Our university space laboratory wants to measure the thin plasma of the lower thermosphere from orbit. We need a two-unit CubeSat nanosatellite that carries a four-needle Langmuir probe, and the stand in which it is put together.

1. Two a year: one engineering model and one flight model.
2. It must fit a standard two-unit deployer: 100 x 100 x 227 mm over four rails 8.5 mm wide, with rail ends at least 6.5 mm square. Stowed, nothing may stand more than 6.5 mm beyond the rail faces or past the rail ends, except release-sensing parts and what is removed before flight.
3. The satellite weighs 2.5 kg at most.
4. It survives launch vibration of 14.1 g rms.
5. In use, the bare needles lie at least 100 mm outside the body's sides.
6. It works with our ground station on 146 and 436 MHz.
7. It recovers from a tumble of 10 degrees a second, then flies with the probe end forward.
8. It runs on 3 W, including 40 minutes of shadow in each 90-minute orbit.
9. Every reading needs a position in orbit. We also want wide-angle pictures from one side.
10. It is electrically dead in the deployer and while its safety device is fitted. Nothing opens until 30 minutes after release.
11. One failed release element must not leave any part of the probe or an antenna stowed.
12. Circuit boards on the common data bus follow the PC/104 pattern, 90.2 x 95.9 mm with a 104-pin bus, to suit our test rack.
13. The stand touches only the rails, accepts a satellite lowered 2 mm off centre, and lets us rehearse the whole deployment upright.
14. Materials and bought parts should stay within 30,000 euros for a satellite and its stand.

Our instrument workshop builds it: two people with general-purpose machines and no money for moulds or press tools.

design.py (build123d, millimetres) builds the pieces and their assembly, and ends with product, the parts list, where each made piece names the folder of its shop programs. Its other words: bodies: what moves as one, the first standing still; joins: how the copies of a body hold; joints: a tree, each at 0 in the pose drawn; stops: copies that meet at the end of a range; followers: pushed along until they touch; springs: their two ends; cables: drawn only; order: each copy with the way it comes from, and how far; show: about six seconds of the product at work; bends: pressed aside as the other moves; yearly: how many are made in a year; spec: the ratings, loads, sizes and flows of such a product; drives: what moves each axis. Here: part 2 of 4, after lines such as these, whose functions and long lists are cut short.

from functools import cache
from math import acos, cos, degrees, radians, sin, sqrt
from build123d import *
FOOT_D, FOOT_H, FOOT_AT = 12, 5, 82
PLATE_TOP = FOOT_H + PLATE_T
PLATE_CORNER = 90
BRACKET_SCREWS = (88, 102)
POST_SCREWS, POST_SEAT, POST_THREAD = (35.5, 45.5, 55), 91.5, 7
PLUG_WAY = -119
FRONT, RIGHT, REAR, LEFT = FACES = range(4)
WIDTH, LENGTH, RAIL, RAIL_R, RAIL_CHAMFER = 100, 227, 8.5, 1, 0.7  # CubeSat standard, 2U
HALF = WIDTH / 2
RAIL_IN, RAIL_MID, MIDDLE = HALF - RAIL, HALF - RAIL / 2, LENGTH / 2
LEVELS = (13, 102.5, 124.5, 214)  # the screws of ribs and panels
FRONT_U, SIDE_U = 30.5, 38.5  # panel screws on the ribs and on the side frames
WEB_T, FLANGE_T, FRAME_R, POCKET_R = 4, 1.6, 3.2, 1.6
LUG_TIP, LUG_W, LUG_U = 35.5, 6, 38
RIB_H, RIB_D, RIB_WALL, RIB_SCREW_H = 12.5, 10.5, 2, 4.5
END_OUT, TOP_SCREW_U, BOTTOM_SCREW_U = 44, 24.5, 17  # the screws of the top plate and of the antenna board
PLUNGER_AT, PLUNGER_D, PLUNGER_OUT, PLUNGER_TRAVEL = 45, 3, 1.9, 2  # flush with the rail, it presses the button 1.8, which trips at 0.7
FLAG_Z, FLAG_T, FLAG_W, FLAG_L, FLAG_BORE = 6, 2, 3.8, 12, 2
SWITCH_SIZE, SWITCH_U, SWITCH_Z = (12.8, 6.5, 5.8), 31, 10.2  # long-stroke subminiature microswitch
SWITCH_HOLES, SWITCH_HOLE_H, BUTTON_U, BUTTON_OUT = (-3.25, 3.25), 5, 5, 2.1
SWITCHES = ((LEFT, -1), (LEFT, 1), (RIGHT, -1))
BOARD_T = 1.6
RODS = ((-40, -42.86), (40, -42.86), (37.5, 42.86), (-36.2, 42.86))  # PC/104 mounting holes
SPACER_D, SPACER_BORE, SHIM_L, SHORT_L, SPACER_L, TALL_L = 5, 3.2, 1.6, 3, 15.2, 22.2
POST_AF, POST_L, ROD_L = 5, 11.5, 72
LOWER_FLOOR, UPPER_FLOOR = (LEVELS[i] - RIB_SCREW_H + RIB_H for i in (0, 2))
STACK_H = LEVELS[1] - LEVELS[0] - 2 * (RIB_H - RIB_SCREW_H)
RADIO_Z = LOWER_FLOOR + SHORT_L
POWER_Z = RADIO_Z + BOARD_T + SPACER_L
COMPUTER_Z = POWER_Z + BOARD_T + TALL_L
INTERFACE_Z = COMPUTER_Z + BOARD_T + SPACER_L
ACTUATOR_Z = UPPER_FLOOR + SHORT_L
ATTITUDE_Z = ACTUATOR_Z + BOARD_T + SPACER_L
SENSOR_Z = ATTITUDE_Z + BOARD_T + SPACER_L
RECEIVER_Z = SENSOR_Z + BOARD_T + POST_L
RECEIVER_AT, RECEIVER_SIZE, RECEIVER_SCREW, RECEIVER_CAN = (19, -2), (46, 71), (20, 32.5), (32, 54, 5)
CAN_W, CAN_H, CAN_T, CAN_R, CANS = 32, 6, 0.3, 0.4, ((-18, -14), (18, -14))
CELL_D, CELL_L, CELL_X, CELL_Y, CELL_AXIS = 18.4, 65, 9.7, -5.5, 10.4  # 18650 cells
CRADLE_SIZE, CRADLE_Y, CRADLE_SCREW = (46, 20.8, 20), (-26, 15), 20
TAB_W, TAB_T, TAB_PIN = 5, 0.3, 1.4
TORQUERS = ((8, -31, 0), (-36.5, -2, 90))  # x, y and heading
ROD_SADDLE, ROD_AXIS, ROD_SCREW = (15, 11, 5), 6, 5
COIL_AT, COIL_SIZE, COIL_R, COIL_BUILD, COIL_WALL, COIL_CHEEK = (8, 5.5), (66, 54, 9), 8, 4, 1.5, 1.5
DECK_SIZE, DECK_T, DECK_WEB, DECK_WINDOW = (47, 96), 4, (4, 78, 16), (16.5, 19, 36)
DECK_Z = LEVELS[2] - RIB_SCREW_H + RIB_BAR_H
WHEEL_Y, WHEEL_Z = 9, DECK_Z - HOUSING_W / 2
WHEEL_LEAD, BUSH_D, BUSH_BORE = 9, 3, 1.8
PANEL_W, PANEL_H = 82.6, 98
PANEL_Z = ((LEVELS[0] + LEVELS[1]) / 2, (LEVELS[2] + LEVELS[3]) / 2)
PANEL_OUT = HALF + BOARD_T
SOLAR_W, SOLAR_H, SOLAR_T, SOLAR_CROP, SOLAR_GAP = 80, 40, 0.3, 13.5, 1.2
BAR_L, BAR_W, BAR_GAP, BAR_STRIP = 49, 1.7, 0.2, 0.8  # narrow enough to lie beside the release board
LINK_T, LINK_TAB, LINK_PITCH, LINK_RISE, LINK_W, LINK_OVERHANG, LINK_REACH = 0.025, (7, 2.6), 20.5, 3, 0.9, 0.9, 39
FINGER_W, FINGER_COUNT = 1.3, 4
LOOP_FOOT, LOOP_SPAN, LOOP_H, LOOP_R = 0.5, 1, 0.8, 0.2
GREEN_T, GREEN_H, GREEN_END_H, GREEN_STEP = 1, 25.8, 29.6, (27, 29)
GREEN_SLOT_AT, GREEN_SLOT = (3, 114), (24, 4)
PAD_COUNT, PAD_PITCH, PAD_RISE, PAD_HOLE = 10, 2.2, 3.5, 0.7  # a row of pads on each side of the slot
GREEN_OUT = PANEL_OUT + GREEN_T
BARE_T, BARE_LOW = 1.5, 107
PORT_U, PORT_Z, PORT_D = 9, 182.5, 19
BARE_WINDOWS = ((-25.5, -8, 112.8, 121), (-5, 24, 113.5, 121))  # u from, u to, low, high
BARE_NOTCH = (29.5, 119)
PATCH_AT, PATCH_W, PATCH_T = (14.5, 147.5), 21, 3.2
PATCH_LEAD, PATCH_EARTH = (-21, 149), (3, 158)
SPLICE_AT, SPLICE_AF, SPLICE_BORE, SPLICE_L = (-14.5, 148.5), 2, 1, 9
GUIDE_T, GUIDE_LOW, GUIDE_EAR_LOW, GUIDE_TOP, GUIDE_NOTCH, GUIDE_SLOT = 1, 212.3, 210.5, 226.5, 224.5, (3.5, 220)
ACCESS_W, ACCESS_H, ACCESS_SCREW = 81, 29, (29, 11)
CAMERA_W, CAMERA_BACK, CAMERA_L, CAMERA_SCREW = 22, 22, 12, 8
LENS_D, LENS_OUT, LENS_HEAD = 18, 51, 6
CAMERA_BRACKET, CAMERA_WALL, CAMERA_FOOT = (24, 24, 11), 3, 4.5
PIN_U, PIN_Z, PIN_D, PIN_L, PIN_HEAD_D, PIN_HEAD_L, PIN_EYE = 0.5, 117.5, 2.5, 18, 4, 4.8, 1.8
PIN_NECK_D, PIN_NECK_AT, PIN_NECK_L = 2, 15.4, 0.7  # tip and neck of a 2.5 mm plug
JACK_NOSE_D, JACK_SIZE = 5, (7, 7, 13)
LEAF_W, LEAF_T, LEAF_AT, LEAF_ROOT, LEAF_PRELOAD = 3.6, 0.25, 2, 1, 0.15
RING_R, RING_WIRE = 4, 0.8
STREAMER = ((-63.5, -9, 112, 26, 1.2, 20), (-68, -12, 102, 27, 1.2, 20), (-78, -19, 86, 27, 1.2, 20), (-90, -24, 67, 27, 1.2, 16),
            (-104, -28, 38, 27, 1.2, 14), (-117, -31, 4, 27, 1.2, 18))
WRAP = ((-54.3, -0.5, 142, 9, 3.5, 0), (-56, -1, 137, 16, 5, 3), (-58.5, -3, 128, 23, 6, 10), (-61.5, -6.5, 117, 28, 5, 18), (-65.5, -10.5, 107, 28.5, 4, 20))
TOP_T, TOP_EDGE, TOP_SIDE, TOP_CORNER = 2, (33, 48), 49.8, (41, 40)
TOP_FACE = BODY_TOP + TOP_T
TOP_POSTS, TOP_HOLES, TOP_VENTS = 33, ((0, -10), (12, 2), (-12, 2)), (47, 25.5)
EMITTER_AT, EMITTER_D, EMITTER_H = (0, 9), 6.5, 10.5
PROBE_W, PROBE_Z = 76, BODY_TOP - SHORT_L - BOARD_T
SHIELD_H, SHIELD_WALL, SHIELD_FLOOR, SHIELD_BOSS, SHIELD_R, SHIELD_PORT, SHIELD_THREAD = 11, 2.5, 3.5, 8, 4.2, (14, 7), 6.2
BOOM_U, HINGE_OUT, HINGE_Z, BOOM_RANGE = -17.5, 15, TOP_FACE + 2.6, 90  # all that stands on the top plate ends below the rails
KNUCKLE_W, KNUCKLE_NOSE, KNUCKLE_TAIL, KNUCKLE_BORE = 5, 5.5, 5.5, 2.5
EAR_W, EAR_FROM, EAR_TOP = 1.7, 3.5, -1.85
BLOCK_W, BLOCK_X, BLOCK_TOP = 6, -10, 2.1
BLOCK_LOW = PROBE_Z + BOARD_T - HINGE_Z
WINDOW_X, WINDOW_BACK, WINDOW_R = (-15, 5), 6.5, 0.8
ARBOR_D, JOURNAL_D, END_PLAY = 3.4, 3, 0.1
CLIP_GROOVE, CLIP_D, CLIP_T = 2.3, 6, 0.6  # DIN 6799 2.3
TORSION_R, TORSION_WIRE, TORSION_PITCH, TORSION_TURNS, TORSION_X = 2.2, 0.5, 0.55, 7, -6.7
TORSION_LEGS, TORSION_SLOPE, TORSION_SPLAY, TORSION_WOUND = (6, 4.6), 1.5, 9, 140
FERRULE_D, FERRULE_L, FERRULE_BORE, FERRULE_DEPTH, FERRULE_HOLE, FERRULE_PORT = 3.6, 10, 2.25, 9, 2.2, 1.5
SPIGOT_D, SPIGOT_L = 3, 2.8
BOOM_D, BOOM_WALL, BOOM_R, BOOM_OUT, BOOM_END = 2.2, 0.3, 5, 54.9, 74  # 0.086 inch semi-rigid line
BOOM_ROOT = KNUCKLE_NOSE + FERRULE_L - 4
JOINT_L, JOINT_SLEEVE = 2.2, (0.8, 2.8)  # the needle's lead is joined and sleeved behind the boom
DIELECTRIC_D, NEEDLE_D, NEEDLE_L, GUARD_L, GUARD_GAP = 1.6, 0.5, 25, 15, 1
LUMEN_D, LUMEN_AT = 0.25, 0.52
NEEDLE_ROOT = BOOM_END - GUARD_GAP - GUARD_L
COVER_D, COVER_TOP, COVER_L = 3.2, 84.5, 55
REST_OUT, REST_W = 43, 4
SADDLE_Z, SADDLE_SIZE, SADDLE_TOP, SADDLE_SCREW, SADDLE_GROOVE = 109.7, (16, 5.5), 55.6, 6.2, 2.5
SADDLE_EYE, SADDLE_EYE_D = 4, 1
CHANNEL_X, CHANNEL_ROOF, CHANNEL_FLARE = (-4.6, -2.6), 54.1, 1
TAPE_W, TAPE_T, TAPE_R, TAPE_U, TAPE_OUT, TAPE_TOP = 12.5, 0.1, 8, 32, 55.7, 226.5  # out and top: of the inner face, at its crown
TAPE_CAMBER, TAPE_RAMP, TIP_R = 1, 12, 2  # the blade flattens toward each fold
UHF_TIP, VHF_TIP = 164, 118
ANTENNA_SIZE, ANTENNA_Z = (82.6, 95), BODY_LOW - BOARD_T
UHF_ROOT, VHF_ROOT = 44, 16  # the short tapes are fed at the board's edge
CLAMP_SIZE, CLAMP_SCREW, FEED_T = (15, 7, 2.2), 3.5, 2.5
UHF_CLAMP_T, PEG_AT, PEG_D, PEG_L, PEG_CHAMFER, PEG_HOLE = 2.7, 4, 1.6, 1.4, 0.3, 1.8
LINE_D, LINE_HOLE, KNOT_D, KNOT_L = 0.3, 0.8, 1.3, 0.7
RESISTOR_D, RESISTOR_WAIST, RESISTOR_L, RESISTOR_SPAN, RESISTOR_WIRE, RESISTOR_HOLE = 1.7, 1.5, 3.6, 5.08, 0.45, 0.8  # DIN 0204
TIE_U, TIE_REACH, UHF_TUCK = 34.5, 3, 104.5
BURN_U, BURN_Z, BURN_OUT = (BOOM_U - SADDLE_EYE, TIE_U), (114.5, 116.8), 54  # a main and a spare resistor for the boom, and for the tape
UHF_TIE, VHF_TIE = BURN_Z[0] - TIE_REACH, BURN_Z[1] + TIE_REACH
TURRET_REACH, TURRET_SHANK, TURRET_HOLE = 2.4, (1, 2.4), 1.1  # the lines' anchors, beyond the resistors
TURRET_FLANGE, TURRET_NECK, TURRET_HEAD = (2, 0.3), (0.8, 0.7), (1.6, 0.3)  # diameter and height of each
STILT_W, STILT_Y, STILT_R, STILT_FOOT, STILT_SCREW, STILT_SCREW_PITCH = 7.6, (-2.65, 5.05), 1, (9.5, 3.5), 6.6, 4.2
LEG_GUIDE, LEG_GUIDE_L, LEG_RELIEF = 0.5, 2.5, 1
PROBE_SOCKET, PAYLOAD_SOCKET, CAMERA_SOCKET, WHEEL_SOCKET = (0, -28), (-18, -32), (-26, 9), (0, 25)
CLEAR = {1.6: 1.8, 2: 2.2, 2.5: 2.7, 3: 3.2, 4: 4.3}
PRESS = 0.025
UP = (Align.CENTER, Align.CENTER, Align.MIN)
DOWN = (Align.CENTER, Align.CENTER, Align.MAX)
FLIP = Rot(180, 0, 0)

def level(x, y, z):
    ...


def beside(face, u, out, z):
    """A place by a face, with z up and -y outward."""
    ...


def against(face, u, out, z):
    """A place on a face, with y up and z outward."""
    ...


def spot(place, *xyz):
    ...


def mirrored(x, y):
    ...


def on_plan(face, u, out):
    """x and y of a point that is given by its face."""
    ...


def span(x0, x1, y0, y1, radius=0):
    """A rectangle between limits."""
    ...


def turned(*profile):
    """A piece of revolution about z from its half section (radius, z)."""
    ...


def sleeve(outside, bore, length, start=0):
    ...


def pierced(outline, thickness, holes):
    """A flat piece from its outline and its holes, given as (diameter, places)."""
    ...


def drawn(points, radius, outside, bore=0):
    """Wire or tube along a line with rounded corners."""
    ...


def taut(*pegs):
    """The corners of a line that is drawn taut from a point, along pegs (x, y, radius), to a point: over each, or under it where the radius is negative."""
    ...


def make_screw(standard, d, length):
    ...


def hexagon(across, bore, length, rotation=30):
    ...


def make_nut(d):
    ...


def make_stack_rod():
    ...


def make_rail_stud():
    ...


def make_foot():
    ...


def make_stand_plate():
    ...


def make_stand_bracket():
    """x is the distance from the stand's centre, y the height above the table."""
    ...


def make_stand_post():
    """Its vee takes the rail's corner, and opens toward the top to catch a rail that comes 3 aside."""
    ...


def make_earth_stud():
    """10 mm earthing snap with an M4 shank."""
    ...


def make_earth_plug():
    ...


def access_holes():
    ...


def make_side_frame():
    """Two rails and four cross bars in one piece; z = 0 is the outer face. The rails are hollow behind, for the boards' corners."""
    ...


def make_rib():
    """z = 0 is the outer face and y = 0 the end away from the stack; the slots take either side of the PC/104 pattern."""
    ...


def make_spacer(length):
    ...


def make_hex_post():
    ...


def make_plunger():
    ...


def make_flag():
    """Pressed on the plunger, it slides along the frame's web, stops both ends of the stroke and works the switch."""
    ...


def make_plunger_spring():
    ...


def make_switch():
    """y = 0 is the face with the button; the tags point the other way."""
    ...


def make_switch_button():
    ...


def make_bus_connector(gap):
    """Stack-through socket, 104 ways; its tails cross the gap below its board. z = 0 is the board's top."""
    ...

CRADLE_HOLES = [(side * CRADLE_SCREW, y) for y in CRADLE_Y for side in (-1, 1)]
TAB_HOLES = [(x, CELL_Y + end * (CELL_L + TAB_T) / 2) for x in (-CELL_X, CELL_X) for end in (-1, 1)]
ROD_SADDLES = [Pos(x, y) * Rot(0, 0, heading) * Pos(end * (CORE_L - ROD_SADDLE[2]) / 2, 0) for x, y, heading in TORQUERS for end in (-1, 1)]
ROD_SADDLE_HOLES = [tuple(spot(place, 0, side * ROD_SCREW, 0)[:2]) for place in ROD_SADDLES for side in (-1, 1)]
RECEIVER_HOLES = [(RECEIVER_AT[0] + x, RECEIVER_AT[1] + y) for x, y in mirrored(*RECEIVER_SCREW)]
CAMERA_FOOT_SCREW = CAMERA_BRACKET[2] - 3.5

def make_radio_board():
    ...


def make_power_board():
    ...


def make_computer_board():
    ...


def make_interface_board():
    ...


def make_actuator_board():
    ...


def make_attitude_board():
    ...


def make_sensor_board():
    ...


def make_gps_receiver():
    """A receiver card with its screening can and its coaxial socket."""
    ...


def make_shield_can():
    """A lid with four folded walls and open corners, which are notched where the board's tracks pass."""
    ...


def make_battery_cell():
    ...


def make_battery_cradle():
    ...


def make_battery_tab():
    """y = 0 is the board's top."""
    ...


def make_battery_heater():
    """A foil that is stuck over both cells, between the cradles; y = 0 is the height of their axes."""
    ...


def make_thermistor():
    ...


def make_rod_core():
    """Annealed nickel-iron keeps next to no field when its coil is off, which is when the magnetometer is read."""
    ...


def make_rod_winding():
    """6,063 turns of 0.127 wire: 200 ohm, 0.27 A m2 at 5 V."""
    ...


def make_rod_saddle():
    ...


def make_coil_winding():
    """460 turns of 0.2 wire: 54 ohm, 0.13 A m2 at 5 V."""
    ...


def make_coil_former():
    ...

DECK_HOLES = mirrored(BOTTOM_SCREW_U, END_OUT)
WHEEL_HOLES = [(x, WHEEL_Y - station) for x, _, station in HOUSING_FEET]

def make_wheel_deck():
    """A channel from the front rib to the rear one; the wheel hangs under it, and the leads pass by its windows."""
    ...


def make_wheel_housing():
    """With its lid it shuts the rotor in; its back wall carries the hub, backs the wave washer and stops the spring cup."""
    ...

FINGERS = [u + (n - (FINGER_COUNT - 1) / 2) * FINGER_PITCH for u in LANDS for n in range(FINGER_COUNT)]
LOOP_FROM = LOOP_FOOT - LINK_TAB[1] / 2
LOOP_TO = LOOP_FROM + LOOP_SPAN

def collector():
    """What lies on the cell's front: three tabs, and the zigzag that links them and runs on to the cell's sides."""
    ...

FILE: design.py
@cache
def make_interconnect():
    """Twelve fingers lead over the cell's lower edge, each in an upright loop that stays free of solder: 0.02 of thermal movement strains it by 0.06%."""
    middle, bend = LINK_T / 2, LOOP_R + LINK_T / 2
    with BuildPart() as link:
        extrude(collector(), amount=LINK_T)
        with BuildSketch(*[Plane.YZ.offset(u) for u in FINGERS]):
            with BuildLine():
                FilletPolyline((-LINK_TAB[1] / 2, middle), (LOOP_FROM + bend, middle), (LOOP_FROM + bend, middle + LOOP_H), (LOOP_TO - bend, middle + LOOP_H),
                               (LOOP_TO - bend, middle), (LINK_TAB[1] / 2, middle), radius=bend)
            trace(line_width=LINK_T)
        extrude(amount=FINGER_W / 2, both=True)
    return link.part


SADDLE_HOLES = [(BOOM_U + side * SADDLE_SCREW, SADDLE_Z) for side in (-1, 1)]
BURN_PLACES, BURN_PITCH = [(u, z) for u in BURN_U for z in BURN_Z], BURN_Z[1] - BURN_Z[0]
RESISTOR_HOLES = [(u + side * RESISTOR_SPAN / 2, z) for u, z in BURN_PLACES for side in (-1, 1)]
BOOM_TURRET, UHF_TURRET, VHF_TURRET = TURRET_HOLES = [(BURN_U[0], BURN_Z[1] + TURRET_REACH), (TIE_U, BURN_Z[1] + TURRET_REACH), (TIE_U, BURN_Z[0] - TURRET_REACH)]
PAD_ROWS = [[(GREEN_SLOT_AT[0] + (n - (PAD_COUNT - 1) / 2) * PAD_PITCH, GREEN_SLOT_AT[1] + side * PAD_RISE) for n in range(PAD_COUNT)] for side in (1, -1)]
# The left face's two posts, each about the middle of its resistors; their feet point toward each other.
STILT_H, STILT_MIDDLE = GREEN_OUT - HALF + WEB_T, sum(STILT_Y) / 2
STILTS = [Pos(u, sum(BURN_Z) / 2) * Rot(0, 0, turn) for u, turn in zip(BURN_U, (0, 180))]
STILT_LEGS, STILT_TURRET = mirrored(RESISTOR_SPAN / 2, BURN_PITCH / 2), (0, BURN_PITCH / 2 + TURRET_REACH)
STILT_SCREWS = [(STILT_SCREW, STILT_MIDDLE + side * STILT_SCREW_PITCH / 2) for side in (-1, 1)]
STILT_HOLES = [tuple(spot(post, *at, 0)[:2]) for post in STILTS for at in STILT_SCREWS]


@cache
def make_burn_resistor(out):
    """Its board's face is at out. It stands clear of board or post, so that a line passes under it and they take little of its heat."""
    cap, waist, end, leg, height = RESISTOR_D / 2, RESISTOR_WAIST / 2, RESISTOR_L / 2, RESISTOR_SPAN / 2, BURN_OUT - out
    half = [(0, end), (cap - 0.3, end), (cap, end - 0.3), (cap, end - 0.8), (waist, end - 1)]
    with BuildPart() as resistor:
        with Locations(Pos(0, 0, height) * Rot(0, 90, 0)):
            add(turned(*half, *[(r, -z) for r, z in reversed(half)]))
        add(drawn([(-leg, 0, -BOARD_T - 0.3), (-leg, 0, height), (leg, 0, height), (leg, 0, -BOARD_T - 0.3)], RESISTOR_WIRE, RESISTOR_WIRE))
    return resistor.part


@cache
def make_turret():
    """Turret terminal; a line is hitched round its neck and bears under its head."""
    with BuildPart() as turret:
        Cylinder(TURRET_SHANK[0] / 2, TURRET_SHANK[1], align=DOWN)
        for diameter, height in (TURRET_FLANGE, TURRET_NECK, TURRET_HEAD):
            with BuildSketch(turret.faces().sort_by(Axis.Z)[-1]):
                Circle(diameter / 2)
            extrude(amount=height)
    return turret.part


@cache
def make_resistor_post():
    """Screwed to the access board, it reaches the height of a release board's face. It carries the turret, and guides the resistors' legs to 1.4 below their axes."""
    reach, foot = STILT_FOOT
    with BuildPart() as post:
        extrude(span(-STILT_W / 2, reach, *STILT_Y, STILT_R), amount=foot)
        extrude(span(-STILT_W / 2, STILT_W / 2, *STILT_Y, STILT_R), amount=STILT_H)
        with Locations(*STILT_LEGS):
            Hole(LEG_GUIDE / 2)
            Cylinder(LEG_RELIEF / 2, STILT_H - LEG_GUIDE_L, align=UP, mode=Mode.SUBTRACT)
        with Locations(STILT_TURRET):
            Hole(TURRET_HOLE / 2)
        with Locations(*STILT_SCREWS):
            Hole(1.6 / 2)
    return post.part


@cache
def make_release_board():
    """y is the height on the rails. It has the screw holes and the turret holes of both kinds of face."""
    inner, outer = GREEN_STEP
    quarter = [(PANEL_W / 2, GREEN_END_H / 2), (outer, GREEN_END_H / 2), (inner, GREEN_H / 2)]
    half = quarter + [(-x, y) for x, y in reversed(quarter)]
    with BuildSketch() as outline:
        Polygon(*[(side * x, MIDDLE + side * y) for side in (1, -1) for x, y in half], align=None)
        with Locations(GREEN_SLOT_AT):
            SlotOverall(*GREEN_SLOT, mode=Mode.SUBTRACT)
    screws = [(side * u, z) for u in (FRONT_U, SIDE_U) for side in (-1, 1) for z in LEVELS[1:3]]
    return pierced(outline.sketch, GREEN_T, [(CLEAR[2.5], screws), (CLEAR[1.6], SADDLE_HOLES), (RESISTOR_HOLE, RESISTOR_HOLES), (TURRET_HOLE, TURRET_HOLES),
                                             *[(PAD_HOLE, row) for row in PAD_ROWS]])


@cache
def make_access_board():
    """Behind the bare panel: the left face's burn resistors in their posts, the access pins and the jack of the safety pin."""
    outline = span(-ACCESS_W / 2, ACCESS_W / 2, MIDDLE - ACCESS_H / 2, MIDDLE + ACCESS_H / 2, 1.5)
    return pierced(outline, BOARD_T, [(CLEAR[2], access_holes()), (CLEAR[1.6], STILT_HOLES), (JACK_NOSE_D + 0.2, [(PIN_U, PIN_Z)]), (RESISTOR_HOLE, RESISTOR_HOLES)])


@cache
def make_bare_panel():
    with BuildSketch() as outline:
        add(span(-PANEL_W / 2, PANEL_W / 2, BARE_LOW, PANEL_Z[1] + PANEL_H / 2, 1))
        for window in BARE_WINDOWS:
            add(span(*window, 1), mode=Mode.SUBTRACT)
        add(span(BARE_NOTCH[0], HALF, LEVELS[1], BARE_NOTCH[1], 1), mode=Mode.SUBTRACT)
    screws = [(side * SIDE_U, z) for side in (-1, 1) for z in LEVELS[2:]]
    return pierced(outline.sketch, BARE_T, [(PORT_D, [(PORT_U, PORT_Z)]), (CLEAR[2.5], screws), (CLEAR[1.6], [*SADDLE_HOLES, PATCH_EARTH]), (BUSH_D, [PATCH_LEAD])])


@cache
def make_tape_guide():
    """Two notches keep the long tapes in place; the slot passes the boom."""
    with BuildSketch() as outline:
        add(span(-PANEL_W / 2, PANEL_W / 2, GUIDE_EAR_LOW, GUIDE_TOP, 0.5))
        add(span(-FRONT_U, FRONT_U, 0, GUIDE_LOW, 1.3), mode=Mode.SUBTRACT)
        for u in (-TAPE_U, TAPE_U):
            add(span(u - TAPE_W / 2 - 0.8, u + TAPE_W / 2 + 0.8, GUIDE_NOTCH, GUIDE_TOP + 5, 1.3), mode=Mode.SUBTRACT)
        add(span(BOOM_U - GUIDE_SLOT[0] / 2, BOOM_U + GUIDE_SLOT[0] / 2, GUIDE_SLOT[1], GUIDE_TOP + 5, 1.3), mode=Mode.SUBTRACT)
    return pierced(outline.sketch, GUIDE_T, [(CLEAR[2.5], [(-SIDE_U, LEVELS[3]), (SIDE_U, LEVELS[3])])])


@cache
def make_patch_antenna():
    with BuildPart() as patch:
        with BuildSketch():
            RectangleRounded(PATCH_W, PATCH_W, 1.5)
        extrude(amount=PATCH_T - 0.2)
        Box(PATCH_W - 3, PATCH_W - 3, PATCH_T - 0.1, align=UP)
        with Locations((-1.5, -1.5)):
            Cylinder(0.8, PATCH_T, align=UP)
    return patch.part


@cache
def make_lead_splice():
    """A crimped sleeve on the patch's lead."""
    return hexagon(SPLICE_AF, SPLICE_BORE, SPLICE_L)


@cache
def make_camera():
    """Camera module with a fisheye lens; z = 0 is its back."""
    front = LENS_OUT - CAMERA_BACK
    with BuildPart() as camera:
        with BuildSketch():
            RectangleRounded(CAMERA_W, CAMERA_W, 2)
        extrude(amount=CAMERA_L)
        add(turned((0, CAMERA_L), (7, CAMERA_L), (7, front - LENS_HEAD), (LENS_D / 2, front - LENS_HEAD), (LENS_D / 2, front), (7.5, front),
                   (7, front - 0.8), (5.5, front - 0.8), (5.5, front + 0.4), (0, front + 0.4)))
        with BuildSketch(Plane.XZ):
            with BuildLine():
                dome = RadiusArc((0, front + 1.8), (4.2, front + 0.4), 7)
                Polyline(dome @ 1, (0, front + 0.4), dome @ 0)
            make_face()
        revolve(axis=Axis.Z)
        with Locations(*mirrored(CAMERA_SCREW, CAMERA_SCREW)[2:]):
            Cylinder(2 / 2, 5, align=UP, mode=Mode.SUBTRACT)
    return camera.part


CAMERA_HANG = PORT_Z - SENSOR_Z - BOARD_T


@cache
def make_camera_bracket():
    """The origin lies on the optical axis, at the camera's back."""
    width, height, depth = CAMERA_BRACKET
    with BuildPart() as bracket:
        with BuildSketch() as wall:
            add(span(-width / 2, width / 2, -CAMERA_HANG, height - CAMERA_HANG))
            fillet(wall.vertices().group_by(Axis.Y)[-1], 3)
        extrude(amount=-CAMERA_WALL)
        with BuildSketch():
            add(span(-width / 2, width / 2, -CAMERA_HANG, CAMERA_FOOT - CAMERA_HANG))
        extrude(amount=-depth)
        with Locations(*mirrored(CAMERA_SCREW, CAMERA_SCREW)[2:]):
            Hole(CLEAR[2] / 2)
        with Locations(*[Pos(side * CAMERA_SCREW, -CAMERA_HANG, -CAMERA_FOOT_SCREW) * Rot(90, 0, 0) for side in (-1, 1)]):
            Hole(2.5 / 2, CAMERA_FOOT)
    return bracket.part


# ================================================================ safety pin
JACK_NOSE = WEB_T + BARE_T + BOARD_T
PIN_EYE_AT = PIN_HEAD_L - 2


@cache
def make_jack_spring():
    """The jack's contact leaf. Its nose bears on the far flank of the pin's neck, and lets go at about 3 N."""
    nose, at = PIN_NECK_D / 2 - LEAF_PRELOAD, JACK_NOSE - PIN_NECK_AT - PIN_NECK_L / 2 + LEAF_PRELOAD
    inner = [(LEAF_AT, 0), (LEAF_AT, at + LEAF_AT - nose), (nose, at), (LEAF_AT, at - LEAF_AT + nose)]
    with BuildPart() as leaf:
        with BuildSketch(Plane.XZ):
            Polygon(*inner, *[(x + LEAF_T, z) for x, z in reversed(inner)], align=None)
        extrude(amount=LEAF_W / 2, both=True)
    return leaf.part


@cache
def make_pin_jack():
    """Switching jack; z = 0 is the access board's inner face."""
    with BuildPart() as jack:
        Box(*JACK_SIZE, align=DOWN)
        Cylinder(JACK_NOSE_D / 2, JACK_NOSE, align=UP)
        with Locations((0, 0, JACK_NOSE)):
            Hole(PIN_D / 2 + 0.03, PIN_L + 0.5)
        with BuildSketch(Plane.XZ):
            add(span(0, LEAF_AT + 1, -LEAF_ROOT, JACK_NOSE - PIN_L))
        extrude(amount=LEAF_W / 2 + 0.1, both=True, mode=Mode.SUBTRACT)
        add(make_jack_spring(), mode=Mode.SUBTRACT)
    return jack.part


def safety_pin_profile():
    shank, head, neck = PIN_D / 2, PIN_HEAD_D / 2, PIN_NECK_D / 2
    far, near, flank = -PIN_NECK_AT - PIN_NECK_L / 2, -PIN_NECK_AT + PIN_NECK_L / 2, shank - neck
    return [(0, -PIN_L), (shank - 0.6, -PIN_L), (shank, 1.2 - PIN_L), (shank, far - flank), (neck, far), (neck, near), (shank, near + flank),
            (shank, 0), (head, 0), (head, PIN_HEAD_L - 0.3), (head - 0.3, PIN_HEAD_L), (0, PIN_HEAD_L)]


@cache
def make_safety_pin():
    with BuildPart() as pin:
        add(turned(*safety_pin_profile()))
        with Locations(Pos(0, 0, PIN_EYE_AT) * Rot(0, 90, 0)):
            Hole(PIN_EYE / 2)
    return pin.part


PIN_PLACE = against(LEFT, PIN_U, HALF + BARE_T, PIN_Z)
RING_PLACE = PIN_PLACE * Pos(0, 0.3 - RING_R, PIN_EYE_AT)


@cache
def make_pin_ring():
    with BuildPart() as ring:
        Torus(RING_R, RING_WIRE / 2)
    return ring.part


def hanging(rows, section):
    """A strap that hangs through its sections."""
    with BuildPart() as strap:
        for x, y, z, width, thickness, twist in rows:
            with BuildSketch(Plane((x, y, z), x_dir=(sin(radians(twist)), -cos(radians(twist)), 0), z_dir=(0, 0, 1))):
                section(width, thickness)
        loft()
    return strap.part


@cache
def make_streamer():
    return hanging(STREAMER, Rectangle)


@cache
def make_streamer_wrap():
    """Black tape, wound through the ring, binds the streamer to it."""
    with BuildPart() as wrap:
        add(hanging(WRAP, SlotOverall))
        add([make_streamer(), RING_PLACE * make_pin_ring()], mode=Mode.SUBTRACT)
    return wrap.part


# ================================================================ probe
def hinge(face):
    return beside(face, BOOM_U, HINGE_OUT, HINGE_Z)


END_HOLES, BOTTOM_HOLES = mirrored(TOP_SCREW_U, END_OUT), mirrored(BOTTOM_SCREW_U, END_OUT)
PROBE_HOLES = mirrored(TOP_POSTS, TOP_POSTS)
BLOCK_HOLES = [on_plan(face, BOOM_U + BLOCK_X, HINGE_OUT) for face in FACES]


@cache
def make_top_plate():
    """Each window's outer edge is the stop of its boom."""
    with BuildSketch() as window:
        add(span(*WINDOW_X, -KNUCKLE_W / 2, WINDOW_BACK))
        add(span(WINDOW_X[0], BLOCK_X + BLOCK_W / 2 + 1, -BLOCK_W / 2 - 0.05, WINDOW_BACK))
        fillet([v for v in window.vertices() if v.X in WINDOW_X], WINDOW_R)
    quarter = [(TOP_SIDE, TOP_CORNER[1]), TOP_CORNER, TOP_EDGE]
    half = quarter + [(-x, y) for x, y in reversed(quarter)]
    with BuildSketch() as outline:
        Polygon(*half, *[(-x, -y) for x, y in half], align=None)
        with Locations(*[Rot(0, 0, 90 * face) * Pos(BOOM_U, -HINGE_OUT) for face in FACES]):
            add(window.sketch, mode=Mode.SUBTRACT)
    with BuildPart() as plate:
        add(pierced(outline.sketch, TOP_T, [(CLEAR[2.5], END_HOLES), (1.6, TOP_HOLES), (2, mirrored(*TOP_VENTS)), (EMITTER_D + 1.5, [EMITTER_AT])]))
        with Locations(*[(x, y, TOP_T) for x, y in PROBE_HOLES]):
            CounterSinkHole(CLEAR[2.5] / 2, 5.7 / 2, counter_sink_angle=90)
    return plate.part


@cache
def make_probe_board():
    """The parts lie on z = BOARD_T, which faces down into the shield."""
    return pierced(span(-PROBE_W / 2, PROBE_W / 2, -PROBE_W / 2, PROBE_W / 2, 4), BOARD_T,
                   [(CLEAR[2.5], PROBE_HOLES), (CLEAR[2], [(x, -y) for x, y in BLOCK_HOLES])])


@cache
def make_probe_shield():
    room, boss = PROBE_W / 2 - SHIELD_WALL, PROBE_W / 2 - SHIELD_BOSS
    with BuildPart() as shield:
        with BuildSketch():
            RectangleRounded(PROBE_W, PROBE_W, 4)
        extrude(amount=SHIELD_H)
        with BuildSketch(Plane.XY.offset(SHIELD_FLOOR)) as pocket:
            Rectangle(2 * room, 2 * boss)
            Rectangle(2 * boss, 2 * room)
            fillet([v for v in pocket.vertices() if max(abs(v.X), abs(v.Y)) > boss + 1], SHIELD_R)
        extrude(amount=SHIELD_H, mode=Mode.SUBTRACT)
        with BuildSketch():
            with Locations(PROBE_SOCKET):
                RectangleRounded(*SHIELD_PORT, POCKET_R)
        extrude(amount=SHIELD_FLOOR, mode=Mode.SUBTRACT)
        with Locations(*[(x, y, SHIELD_H) for x, y in PROBE_HOLES]):
            Hole(2.5 / 2, SHIELD_THREAD)
    return shield.part


@cache
def make_shield_grommet():
    """It lines the port, and still passes the harness's plug."""
    with BuildPart() as grommet:
        for rim, height in ((0, SHIELD_FLOOR), (1, -0.8)):
            with BuildSketch():
                RectangleRounded(SHIELD_PORT[0] + 2 * rim, SHIELD_PORT[1] + 2 * rim, POCKET_R + rim)
                RectangleRounded(SHIELD_PORT[0] - 2, SHIELD_PORT[1] - 2, POCKET_R - 1, mode=Mode.SUBTRACT)
            extrude(amount=height)
    return grommet.part


@cache
def make_emitter():
    """Thermionic electron emitter on its header."""
    with BuildPart() as emitter:
        Cylinder(EMITTER_D / 2, EMITTER_H, align=UP)
        fillet(emitter.edges().sort_by(Axis.Z)[-1], 1)
        with Locations((0, 0, EMITTER_H)):
            Hole(1.2, 1)
    return emitter.part


@cache
def make_hinge_block():
    """The origin lies on the hinge's axis."""
    with BuildPart() as block:
        with BuildSketch(Plane.XY.offset(BLOCK_LOW)):
            RectangleRounded(BLOCK_W, BLOCK_W, 0.5)
        extrude(amount=BLOCK_TOP - BLOCK_LOW)
        with Locations(Rot(0, 90, 0)):
            Hole(JOURNAL_D / 2)
        with Locations(Pos(0, 0, BLOCK_LOW) * FLIP):
            Hole(2 / 2, 4)
    return block.part


@cache
def make_knuckle():
    """Its tail swings down against the window's edge; the spring bears on the ear."""
    half = KNUCKLE_W / 2
    with BuildPart() as knuckle:
        with BuildSketch(Plane.XY.offset(-half)):
            add(span(-half, half, -KNUCKLE_NOSE, KNUCKLE_TAIL))
        extrude(amount=KNUCKLE_W)
        with BuildSketch(Plane.XY.offset(-half)):
            add(span(-half - EAR_W, -half, EAR_FROM, KNUCKLE_TAIL))
        extrude(amount=half + EAR_TOP)
        with Locations(Rot(0, 90, 0)):
            Hole(KNUCKLE_BORE / 2)
        with Locations(Pos(0, -KNUCKLE_NOSE, 0) * Rot(90, 0, 0)):
            Hole(SPIGOT_D / 2, SPIGOT_L + 0.3)
    return knuckle.part


CLIP_AT = BLOCK_X - BLOCK_W / 2 - END_PLAY

def hinge_pin_profile():
    """z runs along the hinge's axis."""
    journal, groove, arbor, seat, half = JOURNAL_D / 2 - 0.02, CLIP_GROOVE / 2, ARBOR_D / 2, (KNUCKLE_BORE + PRESS) / 2, KNUCKLE_W / 2
    end, flank, shoulder = CLIP_AT - 1.7, CLIP_AT - CLIP_T - 0.1, BLOCK_X + BLOCK_W / 2 + END_PLAY
    return [(0, end), (journal - 0.2, end), (journal, end + 0.2), (journal, flank), (groove, flank), (groove, CLIP_AT), (journal, CLIP_AT),
            (journal, shoulder), (arbor, shoulder), (arbor, -half), (seat, -half), (seat, half - 0.3), (seat - 0.2, half), (0, half)]


@cache
def make_hinge_pin():
    return turned(*hinge_pin_profile())


TORSION_RISE = (TORSION_TURNS + TORSION_SPLAY / 360) * TORSION_PITCH


def torsion_legs():
    """Each leg as its place on the coil and its length along that place's x; z runs along the coil."""
    return (Pos(0, -TORSION_R, 0), -TORSION_LEGS[0]), (Rot(0, 0, TORSION_SPLAY) * Pos(0, -TORSION_R, TORSION_RISE), TORSION_LEGS[1])


def torsion_tips():
    return [spot(place, length, 0, 0) for place, length in torsion_legs()]


@cache
def make_boom_spring():
    """6 N mm a radian: 15 N mm stowed, 5.3 open."""
    with BuildPart() as spring:
        add(sleeve(2 * TORSION_R + TORSION_WIRE, 2 * TORSION_R - TORSION_WIRE, TORSION_RISE + TORSION_WIRE, -TORSION_WIRE / 2))
        for place, length in torsion_legs():
            with BuildSketch(Plane(place * Rot(0, 90, 0))):
                Circle(TORSION_WIRE / 2 - 0.002)
            extrude(amount=length)
    return spring.part


def ferrule_profile():
    """z = 0 is the shoulder."""
    spigot, body = (SPIGOT_D + PRESS) / 2, FERRULE_D / 2
    return [(0, -SPIGOT_L), (spigot - 0.2, -SPIGOT_L), (spigot, 0.3 - SPIGOT_L), (spigot, 0), (body, 0), (body, FERRULE_L - 0.3), (body - 0.3, FERRULE_L), (0, FERRULE_L)]


@cache
def make_ferrule():
    """The boom is soldered into it; the leads of needle and guard leave by the side hole, and are potted there in silicone, which is not drawn"""
    with BuildPart() as ferrule:
        add(turned(*ferrule_profile()))
        with Locations((0, 0, FERRULE_L)):
            Hole(FERRULE_BORE / 2, FERRULE_DEPTH)
        with Locations(Pos(0, 0, FERRULE_HOLE) * Rot(0, 90, 0)):
            Cylinder(FERRULE_PORT / 2, FERRULE_D, align=UP, mode=Mode.SUBTRACT)
    return ferrule.part


def boom_line(root, end):
    """From the ferrule out over the edge, then down the face to a height on the rails."""
    return [(0, -root, 0), (0, HINGE_OUT - BOOM_OUT, 0), (0, HINGE_OUT - BOOM_OUT, end - HINGE_Z)]


NEEDLE_LINE = boom_line(BOOM_ROOT - JOINT_L, NEEDLE_ROOT - NEEDLE_L)


@cache
def make_boom():
    return drawn(boom_line(BOOM_ROOT, BOOM_END), BOOM_R, BOOM_D, BOOM_D - 2 * BOOM_WALL)


@cache
def make_dielectric():
    """The crimps of boom and guard close one lumen on the needle; the other takes the guard's wire, which leaves by a nick behind the guard."""
    line = boom_line(BOOM_ROOT, NEEDLE_ROOT)
    with BuildPart() as dielectric:
        add(drawn(line, BOOM_R, DIELECTRIC_D, NEEDLE_D))
        add(drawn([(LUMEN_AT, y, z) for _, y, z in line], BOOM_R, LUMEN_D), mode=Mode.SUBTRACT)
        with Locations((LUMEN_AT, HINGE_OUT - BOOM_OUT, BOOM_END - HINGE_Z)):
            Box(DIELECTRIC_D, DIELECTRIC_D, GUARD_GAP, align=(Align.MIN, Align.CENTER, Align.MAX), mode=Mode.SUBTRACT)
    return dielectric.part


@cache
def make_needle():
    """The line's centre conductor, of spring wire, which bears the tip's whip at the stop; its last 25 mm stand bare."""
    return drawn(NEEDLE_LINE, BOOM_R, NEEDLE_D)


@cache
def make_joint_sleeve():
    return sleeve(JOINT_SLEEVE[0], NEEDLE_D, JOINT_SLEEVE[1], -JOINT_SLEEVE[1])


@cache
def make_guard():
    return sleeve(BOOM_D, BOOM_D - 2 * BOOM_WALL, GUARD_L)


@cache
def make_needle_cover():
    return sleeve(COVER_D, BOOM_D - 0.1, COVER_L)


@cache
def make_boom_rest():
    with BuildPart() as rest:
        Box(REST_W, REST_W, HINGE_Z - BOOM_D / 2 - TOP_FACE - 0.1, align=UP)
        fillet(rest.edges().filter_by(Axis.Z), 0.8)
    return rest.part


@cache
def make_saddle(out):
    """The stowed boom is tied down into its groove; out is the face that it stands on. The line's melted end runs out through the channel, 2 x 1.5 at least."""
    wall, mouth = CHANNEL_X[1], -SADDLE_SIZE[1] / 2
    with BuildPart() as saddle:
        with BuildSketch():
            RectangleRounded(*SADDLE_SIZE, 2)
        extrude(amount=SADDLE_TOP - out)
        with Locations((0, 0, BOOM_OUT - BOOM_D / 2 - out)):
            Box(SADDLE_GROOVE, SADDLE_SIZE[0], BOOM_D, align=UP, mode=Mode.SUBTRACT)
        with Locations((-SADDLE_SCREW, 0), (SADDLE_SCREW, 0)):
            Hole(1.6 / 2)
        with Locations(Pos(SADDLE_EYE, 0, BURN_OUT - out) * Rot(90, 0, 0)):
            Cylinder(SADDLE_EYE_D / 2, SADDLE_SIZE[1], mode=Mode.SUBTRACT)
        with BuildSketch():
            add(span(*CHANNEL_X, mouth, -mouth))
            add(span(wall, wall + CHANNEL_FLARE, mouth, mouth + CHANNEL_FLARE))
            with Locations((wall + CHANNEL_FLARE, mouth + CHANNEL_FLARE)):
                Circle(CHANNEL_FLARE, mode=Mode.SUBTRACT)
        extrude(amount=CHANNEL_ROOF - out, mode=Mode.SUBTRACT)
    return saddle.part


# ================================================================ burn lines: x is u, y the height on the rails and z the distance out
# Each line is one strand. It is hitched to a turret, which takes its pull, and lies on the main and the spare resistor on its way to what it holds,
# so that either one melts it between hitch and load. It is hitched before boom or tape is folded, drawn tight to about 2 N and knotted from outside.
WRAP_R, EDGE_R = (RESISTOR_WAIST + LINE_D) / 2, LINE_D / 2 + 0.05
HITCH_R, HITCH_OUT = TURRET_NECK[0] / 2 + LINE_D, GREEN_OUT + TURRET_FLANGE[1]


def hitch():
    return sleeve(2 * HITCH_R, TURRET_NECK[0], 2 * LINE_D, HITCH_OUT)


def at_turret(y):
    return y - HITCH_R + LINE_D / 3, HITCH_OUT + EDGE_R, 0


@cache
def make_boom_line():
    """From its stopper it runs down through the saddle's eye, over the boom, up through the channel and over both resistors."""
    (u, z), left, right, low = BOOM_TURRET, BOOM_U + CHANNEL_X[1] - EDGE_R, BOOM_U + SADDLE_EYE, CHANNEL_ROOF - EDGE_R
    top, under, over = SADDLE_Z + SADDLE_SIZE[1] / 2, SADDLE_Z - (SADDLE_SIZE[1] + LINE_D) / 2, (BOOM_D + LINE_D) / 2
    across = taut((left, low, 0), (BOOM_U, BOOM_OUT, over), (right, BURN_OUT, 0))
    along = taut((under, low, 0), (top, CHANNEL_ROOF, -EDGE_R), *[(y, BURN_OUT, WRAP_R) for y in BURN_Z], at_turret(z))
    points = [(right, top, BURN_OUT), *[(x, under, out) for x, out in across[:0:-1]], *[(left + (u - left) * (y - under) / (z - under), y, out) for y, out in along]]
    with BuildPart() as line:
        add(drawn(points, (LINE_D, over, LINE_D, EDGE_R, WRAP_R, WRAP_R), LINE_D))
        with Locations(Pos(right, top, BURN_OUT) * Rot(-90, 0, 0)):
            Cylinder(KNOT_D / 2, KNOT_L, align=UP)
        with Locations(BOOM_TURRET):
            add(hitch())
    return line.part


@cache
def make_tape_line(tuck=0):
    """From its knot on the tape's hole, at y = 0, it runs under one resistor and over the other; tuck is the way to a second hole, which takes the tail."""
    edge, inner, knot, turret = LINE_HOLE / 2, TAPE_OUT - sag(TIE_X), TAPE_OUT + 0.05, TIE_REACH + BURN_PITCH + TURRET_REACH
    along = taut((edge - EDGE_R, knot + EDGE_R, 0), (edge, inner, -EDGE_R), (TIE_REACH, BURN_OUT, -WRAP_R), (TIE_REACH + BURN_PITCH, BURN_OUT, WRAP_R), at_turret(turret))
    with BuildPart() as line:
        add(drawn([(0, y, out) for y, out in along], (EDGE_R, WRAP_R, WRAP_R), LINE_D))
        with Locations((0, 0, knot)):
            Cylinder(KNOT_D / 2, KNOT_L, align=UP)
        with Locations((0, turret)):
            add(hitch())
        if tuck:
            add(drawn([(0, -edge, knot + 0.2), (0, -tuck, knot + 0.2), (0, -tuck, inner - 0.6)], LINE_D, LINE_D))
    return line.part


# ================================================================ antennas
# Each antenna is one unbroken length of tape-measure blade: straight when free, and locked straight by its camber. It is scraped bare at the root.
UHF_Z, VHF_Z = ANTENNA_Z, ANTENNA_Z - FEED_T
ROOTS = [beside(face, TAPE_U, UHF_ROOT, 0) for face in (FRONT, REAR)] + [beside(face, -TAPE_U, VHF_ROOT, 0) for face in (RIGHT, LEFT)]
UHF_FEEDS = [tuple(spot(root)[:2]) for root in ROOTS[:2]]
VHF_FEEDS, PEG_HOLES = ([tuple(spot(root, side * x, 0, 0)[:2]) for root in roots for side in (-1, 1)] for roots, x in ((ROOTS[2:], CLAMP_SCREW), (ROOTS[:2], PEG_AT)))
ROOT_HOLES = UHF_FEEDS + VHF_FEEDS
TIE_X = TIE_U - TAPE_U
CAMBER_R = (TAPE_W ** 2 / 4 + TAPE_CAMBER ** 2) / (2 * TAPE_CAMBER)
# The crown of each blade's inner face as (y, z): root, corners of the folds, tip.
UHF_TAPE = [(CLAMP_SIZE[1] / 2 - UHF_ROOT, UHF_Z), (-TAPE_OUT, UHF_Z), (-TAPE_OUT, UHF_TIP)]
VHF_TAPE = [(CLAMP_SIZE[1] / 2 - VHF_ROOT, VHF_Z), (-TAPE_OUT, VHF_Z), (-TAPE_OUT, TAPE_TOP), (TAPE_OUT, TAPE_TOP), (TAPE_OUT, VHF_TIP)]


def sag(x):
    return CAMBER_R - sqrt(CAMBER_R ** 2 - x ** 2)


def arched(width, low, high):
    """A section between two of the blade's arcs, given by their crowns' heights."""
    with BuildSketch(mode=Mode.PRIVATE) as section:
        with BuildLine():
            arcs = [ThreePointArc((-width / 2, y - sag(width / 2)), (0, y), (width / 2, y - sag(width / 2))) for y in (low, high)]
            for end in (0, 1):
                Line(arcs[0] @ end, arcs[1] @ end)
        make_face()
    return section.sketch


def stretch(crown, n, holes, cambered=True):
    """Stretch n of a blade; holes are (diameter, x across the blade, distance from the stretch's start)."""
    start, end = (Vector(0, *point) for point in crown[n:n + 2])
    across, length = Plane(start, x_dir=(-1, 0, 0), z_dir=end - start), (end - start).length
    flat = span(-TAPE_W / 2, TAPE_W / 2, 0, TAPE_T)
    section = arched(TAPE_W, 0, TAPE_T) if cambered else flat
    folds = [(TAPE_R, 1)] * (n > 0) + [(length - TAPE_R, -1)] * (n + 2 < len(crown))
    bend = TAPE_R + TAPE_RAMP * cambered
    first, last = bend * (n > 0), length - bend * (n + 2 < len(crown))
    with BuildPart() as blade:
        extrude(across.offset(first) * section, amount=last - first, dir=across.z_dir)
        for at, way in folds:
            if cambered:
                loft([across.offset(at) * flat, across.offset(at + way * TAPE_RAMP) * section])
            revolve((across.offset(at) * flat).faces(), Axis(across.from_local_coords((0, -TAPE_R, at)), -way * across.x_dir), 45)
        if holes:
            with BuildSketch(Plane(across.location * Rot(90, 0, 0))):
                if last == length:
                    add(span(-TAPE_W, TAPE_W, length - TIP_R, length + TIP_R))
                    add(span(-TAPE_W / 2, TAPE_W / 2, 0, length, TIP_R), mode=Mode.SUBTRACT)
                for d, x, at in holes:
                    with Locations((x, at)):
                        Circle(d / 2)
            extrude(amount=2 * TAPE_CAMBER, both=True, mode=Mode.SUBTRACT)
    return blade.part


CLAMP_HOLES = [(CLEAR[2], side * CLAMP_SCREW, CLAMP_SIZE[1] / 2) for side in (-1, 1)]
PEGGED_HOLES = [(d, x, CLAMP_SIZE[1] / 2) for d, x in ((PEG_HOLE, -PEG_AT), (CLEAR[2], 0), (PEG_HOLE, PEG_AT))]


@cache
def make_uhf_root():
    """Flattened by its clamp and by the fold."""
    return stretch(UHF_TAPE, 0, PEGGED_HOLES, cambered=False)


@cache
def make_uhf_tape():
    """With its root, a quarter wave at 436 MHz."""
    return stretch(UHF_TAPE, 1, [(LINE_HOLE, -TIE_X, z - UHF_Z) for z in (UHF_TUCK, UHF_TIE)])


@cache
def make_vhf_root():
    """With the other stretches, a quarter wave at 146 MHz."""
    return stretch(VHF_TAPE, 0, CLAMP_HOLES)


@cache
def make_vhf_side():
    return stretch(VHF_TAPE, 1, [])


@cache
def make_vhf_top():
    return stretch(VHF_TAPE, 2, [])


@cache
def make_vhf_tip():
    return stretch(VHF_TAPE, 3, [(LINE_HOLE, TIE_X, TAPE_TOP - VHF_TIE)])


@cache
def make_tape_clamp():
    """Its screw presses a short tape on its pad; its pegs pass through the tape into the board and keep it from turning."""
    width, depth, _ = CLAMP_SIZE
    with BuildPart() as clamp:
        extrude(span(-width / 2, width / 2, -depth / 2, depth / 2, 1), amount=UHF_CLAMP_T)
        with Locations((-PEG_AT, 0), (PEG_AT, 0)):
            Cylinder(PEG_D / 2, PEG_L, align=DOWN)
        chamfer(clamp.edges().group_by(Axis.Z)[0], PEG_CHAMFER)
        with Locations((0, 0, UHF_CLAMP_T)):
            CounterSinkHole(CLEAR[2] / 2, 4.5 / 2, counter_sink_angle=90)
    return clamp.part


@cache
def make_feed_block():
    """It feeds a long tape and lets it pass under the short one's feed line; its crown keeps the blade's camber. y points down from the board."""
    width, depth, _ = CLAMP_SIZE
    with BuildPart() as block:
        with BuildSketch():
            add(arched(width, -FEED_T, FEED_T))
            add(span(-width, width, 0, FEED_T), mode=Mode.INTERSECT)
        extrude(amount=depth / 2, both=True)
        with Locations(*[Pos(side * CLAMP_SCREW, 0, 0) * Rot(90, 0, 0) for side in (-1, 1)]):
            Hole(CLEAR[2] / 2)
    return block.part


@cache
def make_hollow_clamp():
    """It holds a long tape on the feed block's crown. y points down from the blade's outer face."""
    width, depth, thickness = CLAMP_SIZE
    with BuildPart() as clamp:
        with BuildSketch():
            add(arched(width, 0, 2 * thickness))
            add(span(-width, width, -thickness, thickness), mode=Mode.INTERSECT)
        extrude(amount=depth / 2, both=True)
        with Locations(*[Pos(side * CLAMP_SCREW, thickness, 0) * Rot(-90, 0, 0) for side in (-1, 1)]):
            CounterSinkHole(CLEAR[2] / 2, 4.5 / 2, counter_sink_angle=90)
    return clamp.part


@cache
def make_antenna_board():
    x, y = ANTENNA_SIZE[0] / 2, ANTENNA_SIZE[1] / 2
    return pierced(span(-x, x, -y, y, 1.5), BOARD_T, [(CLEAR[2.5], BOTTOM_HOLES), (CLEAR[2], ROOT_HOLES), (PEG_HOLE, PEG_HOLES)])


# ================================================================ where the copies stand
CORNERS = [Rot(0, 0, 45 + 90 * k) * Rot(90, 0, 0) for k in range(4)]
EARTH = Pos(-PLATE_CORNER, -PLATE_CORNER, PLATE_TOP) * Rot(0, 0, PLUG_WAY)
RIBS = [against(face, 0, HALF, z + (RIB_SCREW_H if i % 2 else -RIB_SCREW_H)) * Rot(0, 0, 180 * (i % 2)) for i, z in enumerate(LEVELS) for face in (FRONT, REAR)]
PLUNGERS = [beside(face, side * PLUNGER_AT, PLUNGER_AT, 0) * Rot(0, 0, 90 + 90 * side) for face, side in SWITCHES]
SWITCH_PLACES = [against(face, side * SWITCH_U, HALF - WEB_T - SWITCH_SIZE[2] / 2, SWITCH_Z) * Rot(0, 90 - 90 * side, 0) for face, side in SWITCHES]
WHEEL = against(FRONT, 0, -WHEEL_Y, WHEEL_Z)
CAMERA = against(LEFT, PORT_U, CAMERA_BACK, PORT_Z)
ACTUATOR_TOP = level(0, 0, ACTUATOR_Z + BOARD_T)
POWER_TOP = level(0, 0, POWER_Z + BOARD_T)
TORQUER_PLACES = [ACTUATOR_TOP * Pos(x, y, ROD_AXIS) * Rot(0, 0, heading) * Rot(0, 90, 0) for x, y, heading in TORQUERS]
RIB_PANELS = [(face, z) for face in (FRONT, REAR) for z in PANEL_Z]
SIDE_PANELS = [(RIGHT, PANEL_Z[0]), (RIGHT, PANEL_Z[1]), (LEFT, PANEL_Z[0])]
PANEL_FACES = [against(face, 0, PANEL_OUT, z) for face, z in RIB_PANELS + SIDE_PANELS]
CELL_RISE = (SOLAR_H + SOLAR_GAP) / 2
BAR_RISE = CELL_RISE + (SOLAR_H + BAR_W) / 2 + BAR_GAP
LINK_DROP = (SOLAR_H - LINK_TAB[1]) / 2 + LINK_OVERHANG
GREEN_FACES = (FRONT, RIGHT, REAR)
SCREW_U = {FRONT: FRONT_U, RIGHT: SIDE_U, REAR: FRONT_U, LEFT: SIDE_U}
SKIN_OUT = {RIGHT: PANEL_OUT, LEFT: HALF + BARE_T}
# Screws through one panel, and through a panel with a release board or tape guide on it: face, out, height.
SHORT_ROWS = [(face, PANEL_OUT, LEVELS[0]) for face in FACES] + [(FRONT, PANEL_OUT, LEVELS[3]), (REAR, PANEL_OUT, LEVELS[3]),
                                                                (LEFT, PANEL_OUT, LEVELS[1]), (LEFT, SKIN_OUT[LEFT], LEVELS[2])]
LONG_ROWS = [(face, GREEN_OUT, z) for face in GREEN_FACES for z in LEVELS[1:3]] + [(face, out + GUIDE_T, LEVELS[3]) for face, out in SKIN_OUT.items()]
ACCESS_BACK = HALF - WEB_T - BOARD_T
TORSION = Pos(TORSION_X, 0, 0) * Rot(TORSION_SLOPE, 0, 0) * Plane.YZ.location
BOOM_DOWN = Pos(0, HINGE_OUT - BOOM_OUT, -HINGE_Z)
CLAMPS = [root * Pos(0, 0, z - TAPE_T) * FLIP for root, z in zip(ROOTS, (UHF_Z, UHF_Z, VHF_Z, VHF_Z))]
DECK = level(0, 0, DECK_Z)
UHF_PLACES = [beside(face, TAPE_U, 0, 0) for face in (FRONT, REAR)]
VHF_PLACES = [beside(face, -TAPE_U, 0, 0) for face in (RIGHT, LEFT)]
TURRET_PLACES = [against(face, u, GREEN_OUT, z) for face in FACES for u, z in (BOOM_TURRET, UHF_TURRET if face in (FRONT, REAR) else VHF_TURRET)]
SPLICE = against(LEFT, SPLICE_AT[0], HALF + BARE_T + SPLICE_AF / 2, SPLICE_AT[1]) * Rot(0, 90, 0)


def on_rods(*heights):
    return [level(x, y, z) for z in heights for x, y in RODS]


def panel_screws(rows):
    return [against(face, side * SCREW_U[face], out, z) for face, out, z in rows for side in (-1, 1)]


def copies(piece, places):
    return [place * piece for place in places]


if __name__ == "__main__":
    assembly = Compound(children=[
        Pos(0, 0, FOOT_H) * make_stand_plate(),  # Stand plate-1
        *copies(make_foot(), [Pos(x, y, FOOT_H) for x, y in mirrored(FOOT_AT, FOOT_AT)]),  # Foot
        *copies(make_stand_bracket(), CORNERS),  # Stand bracket
        *copies(make_stand_post(), CORNERS),  # Stand post
        *copies(make_screw("ISO10642", 4, 12), [c * Pos(r, FOOT_H + 0.12, 0) * Rot(90, 0, 0) for c in CORNERS for r in BRACKET_SCREWS]),  # Bracket screw
        *copies(make_screw("ISO4762", 3, 16), [c * Pos(POST_SEAT, z, 0) * Rot(0, 90, 0) for c in CORNERS for z in POST_SCREWS]),  # Post screw
        EARTH * make_earth_stud(),  # Earth stud-1
        EARTH * make_earth_plug(),  # Earth plug-1

        *copies(make_side_frame(), [against(face, 0, HALF, 0) for face in (LEFT, RIGHT)]),  # Side frame
        *copies(make_rail_stud(), [beside(face, side * RAIL_MID, RAIL_MID, LENGTH) for face in (LEFT, RIGHT) for side in (-1, 1)]),  # Rail stud
        *copies(make_rib(), RIBS),  # Rib
        *copies(make_screw("ISO10642", 2.5, 8), [rib * Pos(side * LUG_U, RIB_SCREW_H, -0.05) for rib in RIBS for side in (-1, 1)]),  # Rib screw
        *copies(make_stack_rod(), on_rods(*[z - RIB_WALL - 2.7 + ROD_L for z in (LOWER_FLOOR, UPPER_FLOOR)])),  # Stack rod
        *copies(make_nut(3), on_rods(*[z - RIB_WALL - 2.4 for z in (LOWER_FLOOR, UPPER_FLOOR)])),  # Rod nut
        *copies(make_spacer(SHORT_L), on_rods(LOWER_FLOOR, UPPER_FLOOR) + [level(x, y, PROBE_Z + BOARD_T) for x, y in PROBE_HOLES]),  # Short spacer
        *copies(make_spacer(SHIM_L), on_rods(SENSOR_Z + BOARD_T + TALL_L)),  # Shim
        *copies(make_spacer(SPACER_L), on_rods(*[z + BOARD_T for z in (RADIO_Z, COMPUTER_Z, ACTUATOR_Z, ATTITUDE_Z)])),  # Spacer
        *copies(make_spacer(TALL_L), on_rods(POWER_Z + BOARD_T, SENSOR_Z + BOARD_T)),  # Tall spacer
        *copies(make_hex_post(), on_rods(*[z + STACK_H - POST_L for z in (LOWER_FLOOR, UPPER_FLOOR)]) + [level(x, y, RECEIVER_Z - POST_L) for x, y in RECEIVER_HOLES]),  # Hex post
        *copies(make_screw("ISO7380", 3, 6), on_rods(*[z + STACK_H + RIB_WALL for z in (LOWER_FLOOR, UPPER_FLOOR)])),  # Stack screw

        *copies(make_plunger(), PLUNGERS),  # Plunger
        *copies(make_flag(), [place * Pos(0, 0, FLAG_Z) for place in PLUNGERS]),  # Flag
        *copies(make_plunger_spring(), [place * Pos(0, 0, FLAG_Z + FLAG_T) for place in PLUNGERS]),  # Plunger spring
        *copies(make_switch(), SWITCH_PLACES),  # Deployment switch
        *copies(make_switch_button(), SWITCH_PLACES),  # Switch button
        *copies(make_screw("ISO7045", 2, 8), [against(face, side * SWITCH_U + u, HALF - WEB_T - SWITCH_SIZE[2], SWITCH_Z + SWITCH_HOLE_H) * FLIP
                                               for face, side in SWITCHES for u in SWITCH_HOLES]),  # Switch screw

        level(0, 0, RADIO_Z) * make_radio_board(),  # Radio board-1
        level(0, 0, POWER_Z) * make_power_board(),  # Power board-1
        level(0, 0, COMPUTER_Z) * make_computer_board(),  # Computer board-1
        level(0, 0, INTERFACE_Z) * make_interface_board(),  # Interface board-1
        level(0, 0, ACTUATOR_Z) * make_actuator_board(),  # Actuator board-1
        level(0, 0, ATTITUDE_Z) * make_attitude_board(),  # Attitude board-1
        level(0, 0, SENSOR_Z) * make_sensor_board(),  # Sensor board-1
        *copies(make_bus_connector(0), [level(0, 0, z + BOARD_T) for z in (RADIO_Z, ACTUATOR_Z)]),  # Short bus connector
        *copies(make_bus_connector(SPACER_L), [level(0, 0, z + BOARD_T) for z in (POWER_Z, INTERFACE_Z, ATTITUDE_Z, SENSOR_Z)]),  # Bus connector
        level(0, 0, COMPUTER_Z + BOARD_T) * make_bus_connector(TALL_L),  # Long bus connector-1
        *copies(make_shield_can(), [level(x, y, RADIO_Z + BOARD_T) for x, y in CANS]),  # Shield can
        *copies(make_battery_cell(), [POWER_TOP * Pos(side * CELL_X, CELL_Y + side * CELL_L / 2, CELL_AXIS) * Rot(90 * side, 0, 0) for side in (-1, 1)]),  # Battery cell
        *copies(make_battery_cradle(), [POWER_TOP * Pos(0, y, 0) * Rot(90, 0, 0) for y in CRADLE_Y]),  # Battery cradle
        *copies(make_screw("ISO7380", 2.5, 6), [level(x, y, POWER_Z) * FLIP for x, y in CRADLE_HOLES]),  # Cradle screw
        *copies(make_battery_tab(), [POWER_TOP * Pos(x, y + TAB_T / 2, 0) * Rot(90, 0, 0) for x, y in TAB_HOLES]),  # Battery tab
        POWER_TOP * Pos(CELL_X + CELL_D / 2, CELL_Y, CELL_AXIS) * make_thermistor(),  # Thermistor-1
        POWER_TOP * Pos(0, CELL_Y, CELL_AXIS) * Rot(90, 0, 0) * make_battery_heater(),  # Battery heater-1
        level(*RECEIVER_AT, RECEIVER_Z) * make_gps_receiver(),  # GPS receiver-1
        *copies(make_screw("ISO7380", 3, 6), [level(x, y, z) * turn for z, turn in ((SENSOR_Z, FLIP), (RECEIVER_Z + BOARD_T, Pos())) for x, y in RECEIVER_HOLES]),  # Receiver screw

        *copies(make_rod_core(), TORQUER_PLACES),  # Torque rod core
        *copies(make_rod_winding(), TORQUER_PLACES),  # Torque rod winding
        *copies(make_rod_saddle(), [ACTUATOR_TOP * place * Plane.YZ.location for place in ROD_SADDLES]),  # Rod saddle
        *copies(make_screw("ISO7045", 2, 6), [level(x, y, ACTUATOR_Z) * FLIP for x, y in ROD_SADDLE_HOLES]),  # Rod saddle screw
        ACTUATOR_TOP * Pos(*COIL_AT) * make_coil_former(),  # Coil former-1
        ACTUATOR_TOP * Pos(*COIL_AT) * make_coil_winding(),  # Air coil winding-1
        DECK * make_wheel_deck(),  # Wheel deck-1
        *copies(make_screw("ISO10642", 2.5, 8), [DECK * Pos(x, y, DECK_T - 0.05) for x, y in WHEEL_HOLES + DECK_HOLES]),  # Deck screw
        WHEEL * make_wheel_housing(),  # Wheel housing-1
